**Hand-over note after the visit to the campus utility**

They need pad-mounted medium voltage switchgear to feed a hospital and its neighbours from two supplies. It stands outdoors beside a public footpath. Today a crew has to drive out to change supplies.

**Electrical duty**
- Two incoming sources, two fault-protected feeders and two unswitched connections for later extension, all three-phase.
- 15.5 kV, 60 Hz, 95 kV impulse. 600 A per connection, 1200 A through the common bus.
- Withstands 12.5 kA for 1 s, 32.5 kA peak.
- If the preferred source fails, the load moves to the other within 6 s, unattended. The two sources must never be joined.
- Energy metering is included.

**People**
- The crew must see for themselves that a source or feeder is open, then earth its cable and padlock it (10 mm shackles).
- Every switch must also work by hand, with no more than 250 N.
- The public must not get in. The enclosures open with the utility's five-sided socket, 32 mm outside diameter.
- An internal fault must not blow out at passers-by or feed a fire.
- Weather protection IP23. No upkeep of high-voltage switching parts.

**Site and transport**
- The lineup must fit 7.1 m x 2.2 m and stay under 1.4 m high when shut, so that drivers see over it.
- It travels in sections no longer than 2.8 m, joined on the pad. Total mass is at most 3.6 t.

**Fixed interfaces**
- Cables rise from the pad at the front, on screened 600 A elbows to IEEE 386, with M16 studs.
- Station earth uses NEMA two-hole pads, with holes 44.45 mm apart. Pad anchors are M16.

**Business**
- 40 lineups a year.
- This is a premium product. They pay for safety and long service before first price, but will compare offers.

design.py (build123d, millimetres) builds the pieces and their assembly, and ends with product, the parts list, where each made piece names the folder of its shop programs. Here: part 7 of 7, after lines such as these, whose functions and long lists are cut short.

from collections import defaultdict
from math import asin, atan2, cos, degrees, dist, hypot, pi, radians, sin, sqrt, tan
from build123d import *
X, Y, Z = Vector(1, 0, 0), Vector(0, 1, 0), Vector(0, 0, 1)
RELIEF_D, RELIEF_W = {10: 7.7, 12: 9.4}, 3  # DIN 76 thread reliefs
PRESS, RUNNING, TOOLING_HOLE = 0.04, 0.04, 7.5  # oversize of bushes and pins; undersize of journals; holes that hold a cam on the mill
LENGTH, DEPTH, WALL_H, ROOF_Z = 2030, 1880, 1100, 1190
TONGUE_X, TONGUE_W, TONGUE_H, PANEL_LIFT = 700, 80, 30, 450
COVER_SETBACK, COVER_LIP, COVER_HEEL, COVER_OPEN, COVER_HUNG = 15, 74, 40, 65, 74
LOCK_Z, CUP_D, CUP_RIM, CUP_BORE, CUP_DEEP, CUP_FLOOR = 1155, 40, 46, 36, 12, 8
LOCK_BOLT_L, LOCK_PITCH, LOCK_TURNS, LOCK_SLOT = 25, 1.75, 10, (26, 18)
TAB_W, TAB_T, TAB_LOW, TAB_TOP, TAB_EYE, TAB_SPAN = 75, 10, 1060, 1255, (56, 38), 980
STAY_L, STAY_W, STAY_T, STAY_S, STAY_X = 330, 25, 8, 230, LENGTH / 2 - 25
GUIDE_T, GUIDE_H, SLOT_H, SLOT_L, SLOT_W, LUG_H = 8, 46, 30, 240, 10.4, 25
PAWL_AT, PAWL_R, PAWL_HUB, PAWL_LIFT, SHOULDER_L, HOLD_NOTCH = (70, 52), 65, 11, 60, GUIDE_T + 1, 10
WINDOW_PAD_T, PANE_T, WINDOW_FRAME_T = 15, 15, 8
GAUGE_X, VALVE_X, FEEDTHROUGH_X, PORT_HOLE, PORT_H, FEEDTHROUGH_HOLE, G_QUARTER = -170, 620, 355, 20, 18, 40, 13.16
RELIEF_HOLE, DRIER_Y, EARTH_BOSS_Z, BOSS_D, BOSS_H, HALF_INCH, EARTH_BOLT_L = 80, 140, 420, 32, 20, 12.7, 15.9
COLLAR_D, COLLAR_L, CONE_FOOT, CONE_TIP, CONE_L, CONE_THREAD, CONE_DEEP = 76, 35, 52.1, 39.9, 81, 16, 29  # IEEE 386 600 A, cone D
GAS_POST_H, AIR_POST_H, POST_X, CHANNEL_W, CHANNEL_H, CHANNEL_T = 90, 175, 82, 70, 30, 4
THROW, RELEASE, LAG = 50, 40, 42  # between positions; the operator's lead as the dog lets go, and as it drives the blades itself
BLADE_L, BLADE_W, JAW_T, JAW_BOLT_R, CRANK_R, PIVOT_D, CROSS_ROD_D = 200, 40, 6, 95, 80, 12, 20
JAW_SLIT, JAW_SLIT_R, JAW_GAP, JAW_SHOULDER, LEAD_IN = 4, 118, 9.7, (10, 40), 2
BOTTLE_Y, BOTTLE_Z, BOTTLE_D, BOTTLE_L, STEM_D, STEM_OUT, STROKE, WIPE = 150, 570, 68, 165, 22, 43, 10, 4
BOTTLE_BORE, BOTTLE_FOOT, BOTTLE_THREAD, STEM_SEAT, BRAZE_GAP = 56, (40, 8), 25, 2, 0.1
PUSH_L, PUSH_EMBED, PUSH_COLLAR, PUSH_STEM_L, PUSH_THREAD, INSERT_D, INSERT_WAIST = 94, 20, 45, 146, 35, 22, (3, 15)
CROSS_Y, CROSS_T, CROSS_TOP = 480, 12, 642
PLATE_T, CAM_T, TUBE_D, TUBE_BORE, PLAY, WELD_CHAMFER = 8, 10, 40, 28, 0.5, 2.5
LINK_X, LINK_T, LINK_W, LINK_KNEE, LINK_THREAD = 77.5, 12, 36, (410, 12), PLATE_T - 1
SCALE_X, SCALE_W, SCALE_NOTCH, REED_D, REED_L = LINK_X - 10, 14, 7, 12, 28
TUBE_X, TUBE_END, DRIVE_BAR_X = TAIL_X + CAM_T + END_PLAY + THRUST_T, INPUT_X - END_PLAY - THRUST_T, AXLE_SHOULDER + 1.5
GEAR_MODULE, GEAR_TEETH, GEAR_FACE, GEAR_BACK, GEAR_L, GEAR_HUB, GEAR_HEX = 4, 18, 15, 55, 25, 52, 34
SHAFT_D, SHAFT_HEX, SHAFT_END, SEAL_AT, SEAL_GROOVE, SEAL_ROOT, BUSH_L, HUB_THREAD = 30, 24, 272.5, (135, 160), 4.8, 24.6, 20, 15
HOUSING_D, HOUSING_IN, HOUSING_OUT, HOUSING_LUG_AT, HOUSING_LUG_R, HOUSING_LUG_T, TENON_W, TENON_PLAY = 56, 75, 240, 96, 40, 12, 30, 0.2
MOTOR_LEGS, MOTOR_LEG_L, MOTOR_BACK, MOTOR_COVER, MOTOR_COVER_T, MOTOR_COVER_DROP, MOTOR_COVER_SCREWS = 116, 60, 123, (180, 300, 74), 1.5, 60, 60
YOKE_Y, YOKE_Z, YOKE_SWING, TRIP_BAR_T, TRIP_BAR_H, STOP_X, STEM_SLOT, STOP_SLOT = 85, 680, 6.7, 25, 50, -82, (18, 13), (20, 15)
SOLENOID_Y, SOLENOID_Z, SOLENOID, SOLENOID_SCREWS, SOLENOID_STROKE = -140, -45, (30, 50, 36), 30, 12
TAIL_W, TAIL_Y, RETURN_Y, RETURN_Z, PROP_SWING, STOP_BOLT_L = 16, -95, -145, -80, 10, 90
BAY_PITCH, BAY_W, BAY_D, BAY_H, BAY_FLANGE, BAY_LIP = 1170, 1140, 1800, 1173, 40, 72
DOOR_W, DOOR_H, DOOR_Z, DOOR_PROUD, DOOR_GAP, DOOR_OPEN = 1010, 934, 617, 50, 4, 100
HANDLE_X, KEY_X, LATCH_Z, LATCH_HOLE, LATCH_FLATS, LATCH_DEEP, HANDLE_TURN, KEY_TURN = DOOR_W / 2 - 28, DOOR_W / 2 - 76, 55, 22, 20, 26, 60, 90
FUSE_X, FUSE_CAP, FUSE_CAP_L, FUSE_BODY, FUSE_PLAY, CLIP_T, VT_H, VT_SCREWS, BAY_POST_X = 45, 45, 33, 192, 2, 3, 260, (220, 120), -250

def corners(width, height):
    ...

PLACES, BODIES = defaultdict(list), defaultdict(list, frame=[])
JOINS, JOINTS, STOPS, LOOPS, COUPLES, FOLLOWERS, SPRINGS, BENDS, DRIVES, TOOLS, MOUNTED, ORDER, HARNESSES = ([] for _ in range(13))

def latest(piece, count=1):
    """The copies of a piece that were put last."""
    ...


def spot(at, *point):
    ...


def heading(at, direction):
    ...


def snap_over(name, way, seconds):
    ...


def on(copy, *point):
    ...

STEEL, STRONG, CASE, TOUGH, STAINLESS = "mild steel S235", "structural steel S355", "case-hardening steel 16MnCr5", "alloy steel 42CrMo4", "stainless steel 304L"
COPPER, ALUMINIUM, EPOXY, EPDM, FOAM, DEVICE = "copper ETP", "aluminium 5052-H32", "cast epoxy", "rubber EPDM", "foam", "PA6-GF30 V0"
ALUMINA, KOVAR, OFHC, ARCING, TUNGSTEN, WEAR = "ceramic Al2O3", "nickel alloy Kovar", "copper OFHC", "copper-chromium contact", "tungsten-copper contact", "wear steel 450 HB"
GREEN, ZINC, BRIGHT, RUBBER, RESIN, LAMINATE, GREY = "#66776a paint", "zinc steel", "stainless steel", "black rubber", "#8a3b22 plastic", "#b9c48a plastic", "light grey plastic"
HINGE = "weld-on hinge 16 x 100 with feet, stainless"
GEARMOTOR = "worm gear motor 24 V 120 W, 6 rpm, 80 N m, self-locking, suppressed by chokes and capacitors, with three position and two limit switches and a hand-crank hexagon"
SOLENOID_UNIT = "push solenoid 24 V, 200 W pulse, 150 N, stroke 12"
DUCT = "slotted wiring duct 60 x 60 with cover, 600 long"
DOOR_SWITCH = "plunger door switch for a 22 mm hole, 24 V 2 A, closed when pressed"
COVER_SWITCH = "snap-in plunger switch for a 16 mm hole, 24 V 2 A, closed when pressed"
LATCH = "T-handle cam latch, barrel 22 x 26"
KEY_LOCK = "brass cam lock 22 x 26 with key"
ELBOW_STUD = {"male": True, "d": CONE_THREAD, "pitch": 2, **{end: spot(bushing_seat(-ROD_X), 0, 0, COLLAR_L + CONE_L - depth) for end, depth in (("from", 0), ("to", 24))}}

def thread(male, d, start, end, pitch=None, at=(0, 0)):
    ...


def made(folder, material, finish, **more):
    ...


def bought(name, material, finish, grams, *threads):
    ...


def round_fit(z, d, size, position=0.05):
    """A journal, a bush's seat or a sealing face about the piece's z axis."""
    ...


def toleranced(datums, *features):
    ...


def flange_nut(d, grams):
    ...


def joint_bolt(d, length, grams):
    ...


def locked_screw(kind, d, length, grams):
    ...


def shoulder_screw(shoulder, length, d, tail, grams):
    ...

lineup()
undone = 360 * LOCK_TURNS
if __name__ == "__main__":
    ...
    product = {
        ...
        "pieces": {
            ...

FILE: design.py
            "Top rail": made("top_rail", STEEL, GREEN),
            "Roof support": made("roof_support", STEEL, GREEN),
            "Centre cap": made("centre_cap", STEEL, GREEN),
            "Roof cover": made("roof_cover", STEEL, GREEN),
            "Cover stiffener": made("cover_stiffener", STEEL, GREEN),
            "Lock cup": made("lock_cup", STAINLESS, BRIGHT, threads=[thread(False, 12, -CUP_DEEP, -CUP_DEEP - CUP_FLOOR)]),
            "Pentahead bolt": made("pentahead_bolt", "bronze CuAl10", "bronze", threads=[thread(True, 12, -RELIEF_W, -LOCK_BOLT_L)]),
            "Lifting tab": made("lifting_tab", STRONG, GREEN),
            "Stay": made("stay", STEEL, ZINC),
            "Cover stay guide": made("cover_stay_guide", STEEL, GREEN),
            "Door stay guide": made("door_stay_guide", STEEL, GREEN),
            "Stay lug": made("stay_lug", STEEL, GREEN),
            "Stay pawl": made("stay_pawl", STAINLESS, BRIGHT),
            "Wall bar": made("wall_bar", STEEL, GREEN),
            "Wall baffle": made("wall_baffle", STEEL, GREEN),
            "Throat flange": made("throat_flange", STEEL, GREEN),
            "Post nut strip": made("post_nut_strip", STEEL, GREEN),
            "Top nut strip": made("top_nut_strip", STEEL, GREEN),
            "Earth pad": made("earth_pad", STAINLESS, BRIGHT),
            "Earth rod bracket": made("earth_rod_bracket", COPPER, "copper"),
            "Earth rod": made("earth_rod", COPPER, "copper"),
            "Bonding pad": made("bonding_pad", STAINLESS, BRIGHT),
            "Tank hood": made("tank_hood", STAINLESS, BRIGHT),
            "Tank belly": made("tank_belly", STAINLESS, BRIGHT),
            "Hood rib": made("hood_rib", STAINLESS, BRIGHT),
            "Belly rib": made("belly_rib", STAINLESS, BRIGHT),
            "End rib": made("end_rib", STAINLESS, BRIGHT),
            "Cable rail": made("cable_rail", STAINLESS, BRIGHT),
            "Long cable rail": made("long_cable_rail", STAINLESS, BRIGHT),
            "Tank end plate": made("tank_end_plate", STAINLESS, BRIGHT),
            "Blind end plate": made("blind_end_plate", STAINLESS, BRIGHT),
            "Earthing bar": made("earthing_bar", STAINLESS, BRIGHT),
            "Mechanism pad": made("mechanism_pad", STAINLESS, BRIGHT),
            "Window pad": made("window_pad", STAINLESS, BRIGHT),
            "Window pane": made("window_pane", "PC", "clear"),
            "Window frame": made("window_frame", STAINLESS, BRIGHT),
            "Gas port": made("gas_port", STAINLESS, BRIGHT),
            "Earth boss": made("earth_boss", STAINLESS, BRIGHT),
            "Bushing flange": made("bushing_flange", STAINLESS, BRIGHT),
            "Tie flange": made("tie_flange", STAINLESS, BRIGHT),
            "Cable bushing": made("cable_bushing", EPOXY, RESIN),
            "Bushing rod": made("bushing_rod", COPPER, "copper", threads=[thread(False, CONE_THREAD, COLLAR_L + CONE_L, COLLAR_L + CONE_L - CONE_DEEP)]),
            "Tie bushing": made("tie_bushing", EPOXY, RESIN),
            "Tie rod": made("tie_rod", COPPER, "copper"),
            "Bus bar": made("bus_bar", COPPER, "copper"),
            "Bus rail": made("bus_rail", STAINLESS, BRIGHT),
            "Outer tap": made("outer_tap", COPPER, "copper"),
            "Middle tap": made("middle_tap", COPPER, "copper"),
            "Front riser": made("front_riser", COPPER, "copper"),
            "Middle riser": made("middle_riser", COPPER, "copper"),
            "Rear riser": made("rear_riser", COPPER, "copper"),
            "CT core": made("ct_core", "grain-oriented electrical steel", "steel"),
            "CT winding": made("ct_winding", "copper winding", "copper"),
            "CT resin": made("ct_resin", EPOXY, "black plastic"),
            "Hinge bracket": made("hinge_bracket", COPPER, "silver"),
            "Blade jaw": made("blade_jaw", COPPER, "silver"),
            "Tapped jaw": made("tapped_jaw", COPPER, "silver"),
            "Arcing tip": made("arcing_tip", TUNGSTEN, "bronze"),
            "Jaw spring": made("jaw_spring", "spring steel", "steel"),
            "Jaw spacer": made("jaw_spacer", "brass C360", "brass"),
            "Cross rod": made("cross_rod", "pultruded GRP", LAMINATE),
            "Drive link": made("drive_link", "G10 laminate", LAMINATE),
            "Pointer link": made("pointer_link", "G10 laminate", LAMINATE),
            "Fixed contact": made("fixed_contact", COPPER, "silver"),
            "Earth contact": made("fixed_contact", COPPER, "silver"),
            "Arcing cap": made("arcing_cap", TUNGSTEN, "bronze"),
            "Arc runner": made("arc_runner", COPPER, "copper"),
            "Shunt contact": made("shunt_contact", TUNGSTEN, "bronze"),
            "Arc coil": made("arc_coil", "copper winding", "copper"),
            "Coil cup": made("coil_cup", "G10 laminate", LAMINATE),
            "Upper terminal": made("upper_terminal", COPPER, "copper"),
            "Switch link": made("switch_link", COPPER, "copper"),
            "Current collector": made("current_collector", COPPER, "silver"),
            "Pole frame": made("pole_frame", EPOXY, RESIN),
            "Frame nut": made("frame_nut", "steel C45", ZINC),
            "Frame sleeve": made("frame_sleeve", "steel C45", ZINC),
            "Bottle envelope": made("bottle_envelope", ALUMINA, "white"),
            "Bottle end cap": made("bottle_end_cap", KOVAR, BRIGHT),
            "Bellows end cap": made("bellows_end_cap", KOVAR, BRIGHT),
            "Vapour shield": made("vapour_shield", STAINLESS, BRIGHT),
            "Fixed stem": made("fixed_stem", OFHC, "silver", threads=[thread(False, 10, 0, BOTTLE_THREAD)]),
            "Moving stem": made("moving_stem", OFHC, "silver", threads=[thread(False, 10, BOTTLE_L + STEM_OUT, BOTTLE_L + STEM_OUT - BOTTLE_THREAD)]),
            "Bottle contact": made("bottle_contact", ARCING, "copper"),
            "Bottle bellows": made("bottle_bellows", "stainless steel 316L", BRIGHT),
            "Contact spring": made("contact_spring", "spring steel", "#2f6fb5 paint"),
            "Push rod insulator": made("push_rod_insulator", EPOXY, RESIN),
            "Push rod stud": made("push_rod_stud", "steel C45", ZINC, threads=[thread(True, 10, -RELIEF_W, -PUSH_EMBED)]),  # set in the moving stem with thread lock
            "Push rod stem": made("push_rod_stem", "steel C45", ZINC),
            "Cheek": made("cheek", STEEL, ZINC),
            "Gear cheek": made("gear_cheek", STEEL, ZINC),
            "Cross plate": made("cross_plate", STRONG, ZINC),
            "Axle": made("axle", TOUGH, "steel"),
            "Rotor tube": made("rotor_tube", STRONG, ZINC),
            "Rotor lever": made("rotor_lever", STRONG, ZINC),
            "Spring lever": made("spring_lever", STRONG, ZINC),
            "Index cam": made("index_cam", CASE, "blackened steel"),
            "Rotor bar": made("rotor_bar", STRONG, ZINC),
            "Drive bar": made("drive_bar", STRONG, ZINC),
            "Drive spring": made("drive_spring", "spring steel", "steel"),
            "Dog": made("dog", CASE, "blackened steel"),
            "Dog spring": made("dog_spring", "spring steel", "steel"),
            "Dog shaft": made("dog_shaft", TOUGH, "steel"),
            "Dog spacer": made("dog_spacer", "brass C360", "brass"),
            "Winding arm": made("winding_arm", WEAR, ZINC),
            "Tail arm": made("tail_arm", "bronze CuAl10", "bronze"),
            "Reset cam": made("reset_cam", CASE, ZINC),
            "Input sleeve": made("input_sleeve", STRONG, ZINC),
            "Axle spacer": made("axle_spacer", "brass C360", "brass"),
            "Operating shaft": made("operating_shaft", "stainless steel 303", BRIGHT),
            "Seal housing": made("seal_housing", STAINLESS, BRIGHT),
            "Housing lug": made("housing_lug", STAINLESS, BRIGHT),
            "Lock plate": made("lock_plate", STAINLESS, BRIGHT),
            "Position disc": made("position_disc", "stainless steel 303", BRIGHT),
            "Position latch": made("position_latch", STRONG, ZINC),
            "Hand lever": made("hand_lever", STRONG, ZINC),
            "Operator cover": made("operator_cover", STAINLESS, BRIGHT),
            "Yoke lug": made("yoke_lug", STRONG, ZINC),
            "Yoke leg": made("yoke_leg", STRONG, ZINC),
            "Trip flag": made("trip_flag", ALUMINIUM, "red paint"),
            "Trip bar": made("trip_bar", STRONG, ZINC),
            "Trip prop": made("trip_prop", CASE, "blackened steel"),
            "Prop spring": made("prop_spring", "spring steel", "steel"),
            "Opening spring": made("opening_spring", "spring steel", "steel"),
            "Bay front": made("bay_front", STEEL, GREEN),
            "Bay back": made("bay_back", STEEL, GREEN),
            "Bay end": made("bay_end", STEEL, GREEN),
            "Bay left side": made("bay_left_side", STEEL, GREEN),
            "Bay right side": made("bay_right_side", STEEL, GREEN),
            "Bay roof": made("bay_roof", STEEL, GREEN),
            "Lifting beam": made("lifting_beam", STEEL, GREEN),
            "Throat gasket": made("throat_gasket", FOAM, RUBBER),  # the three gaskets are closed-cell EPDM
            "Cover nut strip": made("cover_nut_strip", STEEL, GREEN),
            "Rear cover": made("rear_cover", STEEL, GREEN),
            "Cover hasp": made("cover_hasp", STAINLESS, BRIGHT),
            "Rear screen": made("rear_screen", "GPO-3 laminate", "#a3262a plastic"),
            "Rear gasket": made("rear_gasket", FOAM, RUBBER),
            "Door": made("door", STEEL, GREEN),
            "Door gasket": made("door_gasket", FOAM, RUBBER),
            "Pull trim": made("pull_trim", EPDM, RUBBER),
            "Pull pocket": made("pull_pocket", STEEL, GREEN),
            "Pull grip": made("pull_grip", STEEL, GREEN),
            "Pull knob": made("pull_knob", "stainless steel 303", BRIGHT),
            "Filter frame": made("filter_frame", STEEL, GREEN),
            "Filter mat": made("filter_mat", FOAM, "dark grey plastic"),
            "Latch keeper": made("latch_keeper", STEEL, GREEN),
            "Door lift stop": made("door_lift_stop", STEEL, GREEN),
            "Barrier": made("barrier", STEEL, GREEN),
            "Transformer shelf": made("transformer_shelf", STEEL, GREEN),
            "Post rail": made("post_rail", STEEL, GREEN),
            "Bay bar": made("bay_bar", COPPER, "tin"),
            "Bay earth bar": made("bay_earth_bar", COPPER, "tin"),
            "Plate bar": made("plate_bar", STEEL, GREEN),
            "Mounting plate": made("mounting_plate", "galvanised steel DX51D", ZINC),
            "Control board": made("control_board", "FR4", "green plastic"),
            "Battery shelf": made("battery_shelf", STEEL, GREEN),
            "Battery strap": made("battery_strap", STAINLESS, BRIGHT),
            "Hinge pin half": bought(HINGE, STAINLESS, GREEN, 100),
            "Hinge socket half": bought(HINGE, STAINLESS, GREEN, 70),
            "Cover bumper": bought("rubber bumper 25 x 32 x 16, self-adhesive", EPDM, RUBBER, 14),
            "Pressure gauge": bought("SF6 density gauge 63, temperature-compensated, contact opens under 0.3 bar, M12 socket, G1/4 ISO 1179-2 with captive EPDM seal", STAINLESS, BRIGHT, 380, thread(True, G_QUARTER, 0, -12, 1.337)),
            "Fill valve": bought("self-sealing SF6 fill valve DN8 with cap, G1/4 ISO 1179-2 with captive EPDM seal", "brass", "brass", 180, thread(True, G_QUARTER, 0, -12, 1.337)),
            "Feedthrough": bought("weld-in hermetic feedthrough, 8 pins, 500 V 10 A, with potting cup", STAINLESS, BRIGHT, 330),
            "Bursting disc": bought("weld-on reverse-buckling bursting disc DN80, 1 bar", STAINLESS, BRIGHT, 450),
            "Desiccant can": bought("molecular sieve can 110 x 50 with weld flange", STAINLESS, BRIGHT, 450),
            "Cable elbow": bought("screened 600 A deadbreak elbow, IEEE 386, on 15 kV cable 240 mm2", EPDM, RUBBER, 6000, ELBOW_STUD),
            "Sensing elbow": bought("screened 600 A deadbreak elbow, IEEE 386, with low-power voltage and current sensors, on 15 kV cable 240 mm2", EPDM, RUBBER, 6600, ELBOW_STUD),
            "Gas post insulator": bought("epoxy post insulator for SF6, 90 high, M12", EPOXY, RESIN, 380, thread(False, 12, 0, 22), thread(False, 12, GAS_POST_H, GAS_POST_H - 22)),
            "Air post insulator": bought("epoxy post insulator 17.5 kV, 175 high, M12", EPOXY, RESIN, 1200, thread(False, 12, 0, 22), thread(False, 12, AIR_POST_H, AIR_POST_H - 22)),
            "Bus link": bought("laminated copper expansion link 60 x 10, 848 long, with slotted press-welded pads, tinned", COPPER, "tin", 4500),
            "Earthing ball": bought("earthing ball stud 25 with M12 x 25 and captive conical washer", COPPER, "tin", 170, thread(True, 12, 0, -25)),
            "Pivot pin": bought("centre-grooved pin ISO 8742 12 x 30", "stainless steel 303", BRIGHT, 26),
            "Contact ring": bought("louvred contact band for a 22 rod, 800 A, silver-plated", "beryllium copper", "silver", 1) | {"flexible": True},
            "Stem guide": bought("flanged polymer plain bearing 22 x 25 x 11.5", "POM", "white plastic", 2),
            "Wipe nut": {"bought": "ISO7040 M12"},
            "Mitre gear": bought("mitre gear, module 4, 18 teeth, hexagon bore 34, hardened", CASE, "blackened steel", 380),
            "Axle bush": bought("wrapped composite bush 25 x 28 x 20", "bronze", "bronze", 19),
            "Thrust bush": bought("flanged composite bush 25 x 28 x 21.5, flange 35", "mild steel strip with sintered bronze and PTFE lining", "tin-plated steel", 24.03),
            "Shaft bush": bought("wrapped composite bush 30 x 34 x 20", "bronze", "bronze", 30),
            "Prop bush": bought("wrapped composite bush 12 x 14 x 10", "bronze", "bronze", 3),
            "Cam follower": bought("cam follower 22 x 12, needle rollers, stud M10 x 10, thread lock", "bearing steel 100Cr6", "steel", 42, thread(True, 10, 0, -CAM_T)),
            "Shaft O-ring": bought("O-ring 24.6 x 3.5, EPDM", EPDM, RUBBER, 1),
            "Window seal": bought("O-ring 350 x 3.55, EPDM", EPDM, RUBBER, 13),
            "Stop pin": bought("grooved pin ISO 8741 12 x 18", "stainless steel 303", BRIGHT, 16),
            "Spring anchor": bought("grooved pin with neck DIN 1469 C 5 x 25", "stainless steel 303", BRIGHT, 4),
            "Prop pin": bought("grooved pin with neck DIN 1469 C 5 x 18", "stainless steel 303", BRIGHT, 3),
            "Disc pin": bought("spring pin ISO 8752 6 x 40", "stainless spring steel 301", BRIGHT, 6),
            "Ball knob": bought("ball knob 40 with stud M10", "bakelite", "black plastic", 55, thread(True, 10, 0, -14)),
            "Operator gearmotor": bought(GEARMOTOR, "aluminium A380", "dark grey paint", 5600, *(thread(False, 5, MOTOR_BACK, MOTOR_BACK - 10, at=(0, s * MOTOR_COVER_SCREWS / 2)) for s in (-1, 1))),
            "Operator output": bought(GEARMOTOR, "steel C45", "steel", 580),
            "Blade switch": bought("reed proximity switch M12 x 1 with lock nut and lead, two make contacts, 24 V 0.5 A, pulls in at 2 mT, IP67", STAINLESS, BRIGHT, 25, thread(True, REED_D, 0, PLAY - WINDOW_FRAME_T, 1)),
            "Pointer magnet": bought("rod magnet 8 x 30, NdFeB N42SH, axially magnetised, nickel-plated", "magnet NdFeB", "chrome", 11),
            "Trip solenoid": bought(SOLENOID_UNIT, "steel and copper", "brass", 340, *({**thread(False, 4, 0, 0), "from": [0, s * SOLENOID_SCREWS / 2, 0], "to": [7, s * SOLENOID_SCREWS / 2, 0]} for s in (-1, 1))),
            "Trip plunger": bought(SOLENOID_UNIT, STEEL, "steel", 60),
            "Eye bolt": bought("eye bolt DIN580 M16, 700 kg, steel C15E, zinc-plated", "forged steel C15E", ZINC, 273, thread(True, 16, -27, 0)),
            "Handle barrel": bought(LATCH, "zinc", "chrome", 60, thread(True, LATCH_HOLE, 0, -LATCH_DEEP, 1.5)),
            "Handle hub": bought(LATCH, "zinc", "#d42a3c paint", 150),
            "Handle bar": bought(LATCH, "zinc", "black paint", 130),
            "Handle cam": bought(LATCH, STEEL, ZINC, 25),
            "Lock barrel": bought(KEY_LOCK, "brass", "brass", 140, thread(True, LATCH_HOLE, 0, -LATCH_DEEP, 1.5)),
            "Lock plug": bought(KEY_LOCK, "brass", "brass", 50),
            "Lock cam": bought(KEY_LOCK, STEEL, ZINC, 25),
            "Barrel nut": bought("panel nut M22 x 1.5", "brass", "brass", 9, thread(False, LATCH_HOLE, 0, 5, 1.5)),
            "Voltage transformer": bought("cast resin voltage transformer 8400/120 V 750 VA, 95 kV impulse, with a 6 A fuse in its secondary box", EPOXY, RESIN, 22000, thread(False, 12, VT_H, VT_H - 22), *(thread(False, 10, 0, 22, at=p) for p in corners(*VT_SCREWS))),
            "Fuse": bought("HV fuse 192, 17.5 kV 0.5 A, for voltage transformers", "porcelain", "white", 1100),
            "Fuse clip": bought("HV fuse clip for 45 caps, with foot", "phosphor bronze", "silver", 120),
            "DIN rail": bought("DIN rail 35 x 7.5, slotted, 600 long", "galvanised steel DX51D", ZINC, 196),
            "Terminal rail": bought("DIN rail 35 x 7.5, slotted, 425 long", "galvanised steel DX51D", ZINC, 139),
            "Wiring duct": bought(DUCT, "PVC", "grey plastic", 185),
            "Duct cover": bought(DUCT, "PVC", "grey plastic", 71),
            "End stop": bought("snap-on rail end stop 9.5", DEVICE, "dark grey plastic", 11),
            "Control breaker": bought("circuit breaker 3-pole C6 400 V", DEVICE, GREY, 330),
            "Battery charger": bought("rail battery charger 120 V in, 24 V 5 A 120 W, with mains relay", DEVICE, GREY, 430),
            "Transfer controller": bought("programmable rail controller 24 V, 22 in, 4 relays out, with display and keys for manual or automatic, open and close", DEVICE, GREY, 600),
            "Source monitor": bought("rail three-phase voltage monitor and fault indicator for low-power sensors, 24 V, two outputs, with locking foot", DEVICE, GREY, 200),
            "Energy meter": bought("energy meter 3-phase, transformer rated, 120 V", DEVICE, GREY, 310),
            "Motor contactor": bought("rail mini contactor 3-pole 9 A with a break contact, coil 24 V DC", DEVICE, GREY, 130),
            "Battery breaker": bought("circuit breaker 2-pole C6 60 V DC", DEVICE, GREY, 220),
            "Terminal strip": bought("rail terminal strip, 52 ways, 2.5 mm2 24 A, with end brackets and shorting links for current transformers", DEVICE, GREY, 435),
            "Cabinet heater": bought("PTC cabinet heater 120 V 100 W with thermostat and thermal fuse", "aluminium 6063-T6", "aluminium", 500),
            "Battery": bought("sealed lead battery 12 V 18 Ah, tabs 6.3", "ABS", "black plastic", 5600),
            "Door switch": bought(DOOR_SWITCH, DEVICE, "black plastic", 22, thread(True, LATCH_HOLE, 0, -12, 1.5)),
            "Door switch plunger": bought(DOOR_SWITCH, DEVICE, "white plastic", 2),
            "Cover switch": bought(COVER_SWITCH, DEVICE, "black plastic", 12),
            "Cover switch plunger": bought(COVER_SWITCH, DEVICE, "white plastic", 2),
            "Wall grommet": bought("rubber bulkhead grommet, hole 40, grip 21, bore 32", EPDM, RUBBER, 17),
            "Barrier grommet": bought("rubber grommet, hole 40, grip 3, bore 32", EPDM, RUBBER, 7),
            "Earth clamp": bought("bronze earthing clamp for a 12 rod, four conductors to 70 mm2, with its screws", "bronze", "bronze", 450),
            "Earth bolt": bought("hexagon bolt 1/2-13 x 5/8, silicon bronze", "bronze", "bronze", 36, thread(True, HALF_INCH, 0, -EARTH_BOLT_L, 1.954)),
            "Board standoff": bought("snap-lock board support, 12 high, stud M3", "PA6 V0", "white plastic", 0.4, thread(True, 3, 0, -6)),
            "Weld nut M8": bought("weld nut DIN 929 M8", STEEL, GREEN, 5, thread(False, 8, 0, 6.5)),
            "Nut M12": flange_nut(12, 21),
            "Bolt M8x20": locked_screw("hexagon bolt", 8, 20, 13),
            "Bolt M10x16": {"bought": "ISO4017 M10x16"},
            "Bolt M12x14": bought("hexagon bolt M12 x 14, stainless", STAINLESS, BRIGHT, 28, thread(True, 12, 0, -14)),
            "Bolt M12x20": locked_screw("hexagon bolt", 12, 20, 34),
            "Joint bolt M10x25": joint_bolt(10, 25, 31),
            "Joint bolt M10x35": joint_bolt(10, 35, 37),
            "Joint bolt M10x50": joint_bolt(10, 50, 45),
            "Joint bolt M12x25": joint_bolt(12, 25, 48),
            "Joint bolt M12x35": joint_bolt(12, 35, 55),
            "Throat bolt": bought("serrated flange bolt M10 x 16, 8.8, zinc plated, DIN 6921", "steel, class 8.8", ZINC, 24, thread(True, 10, 0, -16)),
            "Hub screw": bought("hexagon screw M8 x 12 with captive washer 40, thread lock", STAINLESS, BRIGHT, 30, thread(True, 8, 0, -12)),
            "Screw M4x6": {"bought": "ISO4762 M4x6"},
            "Screw M4x12": locked_screw("hexagon socket screw", 4, 12, 2),
            "Screw M5x8": {"bought": "ISO4762 M5x8"},
            "Screw M8x35": {"bought": "ISO4762 M8x35"},
            "Screw M8x70": locked_screw("hexagon socket screw", 8, 70, 33),
            "Screw M10x25": {"bought": "ISO4762 M10x25"},
            "Security screw": bought("pin-hexagon security button screw M8 x 12 with a seal under its head, stainless", STAINLESS, BRIGHT, 8, thread(True, 8, 0, -12)),
            "Stay screw": shoulder_screw(10, SHOULDER_L, 8, STAY_T, 19),
            "Pawl screw": shoulder_screw(10, SHOULDER_L, 8, GUIDE_T, 19),
            "Jaw screw": shoulder_screw(*JAW_SHOULDER, 8, JAW_T, 37),
            "Pivot screw": shoulder_screw(12, 11, 10, 10, 31),
            "Link screw": shoulder_screw(12, LINK_T + 1, 8, LINK_THREAD, 30),
            "Stop bolt": shoulder_screw(14, STOP_BOLT_L, 10, CROSS_T, 140),
        },
        "bodies": BODIES,
        "joins": JOINS,
        "joints": JOINTS,
        "stops": STOPS,
        "loops": LOOPS,
        "couples": COUPLES,
        "followers": FOLLOWERS,
        "springs": SPRINGS,
        "bends": BENDS,
        "drives": DRIVES,
        "tools": TOOLS,
        "tolerances": {
            "Operating shaft": toleranced([(0, 18, HOUSING_IN - 0.2), (0, (SHAFT_D - RUNNING) / 2, HOUSING_IN + BUSH_L / 2)],
                                          *(round_fit(z, SHAFT_D - RUNNING, "h7") for z in (HOUSING_IN + BUSH_L / 2, HOUSING_OUT - BUSH_L / 2)), *(round_fit(z, SEAL_ROOT, "h8") for z in SEAL_AT)),
            "Seal housing": toleranced([(0, 22, 0), (0, 0, BUSH_L / 2)],
                                       *(round_fit(z, SHAFT_D + 4, "H7") for z in (BUSH_L / 2, HOUSING_OUT - HOUSING_IN - BUSH_L / 2)), round_fit(SEAL_AT[0] - HOUSING_IN, SHAFT_D + 0.2, "H8")),
            "Rotor tube": toleranced([(0, 17, 0), (0, 0, BUSH_L / 2)], *(round_fit(z, TUBE_BORE, "H7", 0.15) for z in (BUSH_L / 2, TUBE_END - TUBE_X - BUSH_L / 2))),
            "Input sleeve": toleranced([(0, 16, 0), (0, 0, GEAR_L / 2)], round_fit(GEAR_L / 2, TUBE_BORE, "H7")),
        },
        "stands": False,
        "mounted": MOUNTED,
        "fills": [*({"in": belly, "of": "SF6 gas", "litres": 1400} for belly in latest("Tank belly", 2)), *({"in": ceramic, "of": "vacuum", "litres": 0.18} for ceramic in latest("Bottle envelope", 6))],
        # Supplies, and the harnesses that carry them:
        #   15.5 kV bus, fuses, voltage transformers in bay 2: 3 x 120 V, fused at 6 A in their boxes, by the secondaries to its control breaker, meter and heater (100 W), and by the link cable to bay 1 and its meter
        #   control breaker of bay 1: 120 V 2 A to its heater (100 W) and the charger, whose mains relay tells the controller that it runs on the batteries
        #   charger and two batteries: 24 V 6 A, minus earthed, through the battery breaker to the transfer controller, two source monitors, two pairs of reversing contactors and both control boards
        #   each source's sensing elbows: three voltages and currents by screened leads to its monitor; the controller transfers only to a live source, and never after a fault current
        #   each operator gearmotor: 24 V 5 A from its pair of contactors, its position switches to the controller and its limit switches to the contactors' coils, by its motor cable
        #   each source's blade switch: 24 V by its own lead, one contact to the controller and one in series with the other source's closing contactor
        #   each feeder's current transformers, 600:1, and trip solenoid, 24 V 8 A for 20 ms: through the feedthrough and the feeder cable to the control board in the bay on its left
        #   rear covers' switches and each tank's gas contact: 24 V in series to the contactors' coils, and to the controller as alarms
        #   door switches and the boards' trip signals: 24 V to the controller, which then blocks the automatic transfer
        "cables": [],
        "harnesses": HARNESSES,
        "order": ORDER,
        "show": [
            {"move": {"front 1 cover bolt": undone, "rear 1 cover bolt": undone, "front 2 cover bolt": undone, "rear 2 cover bolt": undone,
                      "key 1": KEY_TURN, "key 2": KEY_TURN, "handle 1": HANDLE_TURN, "handle 2": HANDLE_TURN}, "seconds": 0.6},
            {"move": {"front 1 cover": COVER_OPEN, "rear 1 cover": COVER_OPEN, "front 2 cover": COVER_OPEN, "rear 2 cover": COVER_OPEN,
                      "door 1": DOOR_OPEN, "door 2": DOOR_OPEN}, "seconds": 1.6},
            {"move": {"front 1 top panel": PANEL_LIFT, "rear 1 top panel": PANEL_LIFT}, "seconds": 0.8},
            # a feeder is closed by hand: the lever winds the spring, then the blades snap over
            *snap_over("feeder 1", -1, 0.6),
            # a fault trips the bottles, and their flag comes under the window
            {"move": {"feeder 1 trip": SOLENOID_STROKE}, "seconds": 0.2},
            {"move": {"feeder 1 yoke": YOKE_SWING}, "seconds": 0.2},
            # the motors transfer the bus to the alternate source
            *snap_over("source 1", 1, 1),
            *snap_over("source 2", -1, 1),
        ],
        "spec": {
            "size": [2 * (LENGTH + BAY_PITCH), DEPTH, TAB_TOP],
            "grams": 2800000,
            "volts": 15500, "amps": 600, "hz": 60, "ka": 12.5, "bil_kv": 95, "watts_lost": 500, "cooling": "natural", "ip": "IP23", "use": "outdoor",
            "loads": [{"in": "Tank belly-1", "bar": 0.5}, {"joint": "feeder 1 operator", "newtons": 250}, {"joint": "source 1 operator", "newton_metres": 100}],
            "work": [{"drive": "source 1 operator", "by": "motor", "out": "source 1 blades", "travel": 2 * THROW, "newtons": 66000, "rated": 80000},
                     {"drive": "feeder 1 operator", "by": "arm", "out": "feeder 1 blades", "travel": 2 * THROW, "newtons": 66000}],
            "hot": {"Cabinet heater-1": 80, "Cabinet heater-2": 80},
            "flows": [{"of": "SF6 gas", "bar": 0.5, "in": on("Gas port-2"), "out": on("Gas port-1"), "bore": 8}],
            "mates": [["Cable bushing-1", "cone D", spot(PLACES["Cable bushing"][0], 0, 0, COLLAR_L), heading(PLACES["Cable bushing"][0], Z)],
                      ["Earth rod bracket-1", "NEMA pad 2"], ["Bay bar-1", "bar end 60"], ["Fuse-1", "HV fuse 192"], ["DIN rail-1", "DIN rail"], ["Control breaker-1", "DIN foot"]],
            "swap": {"pull": [1, 0, 0], "grip": "Fuse-1", "release": "rear cover screws", "live": False, "tools": True},
        },
    }
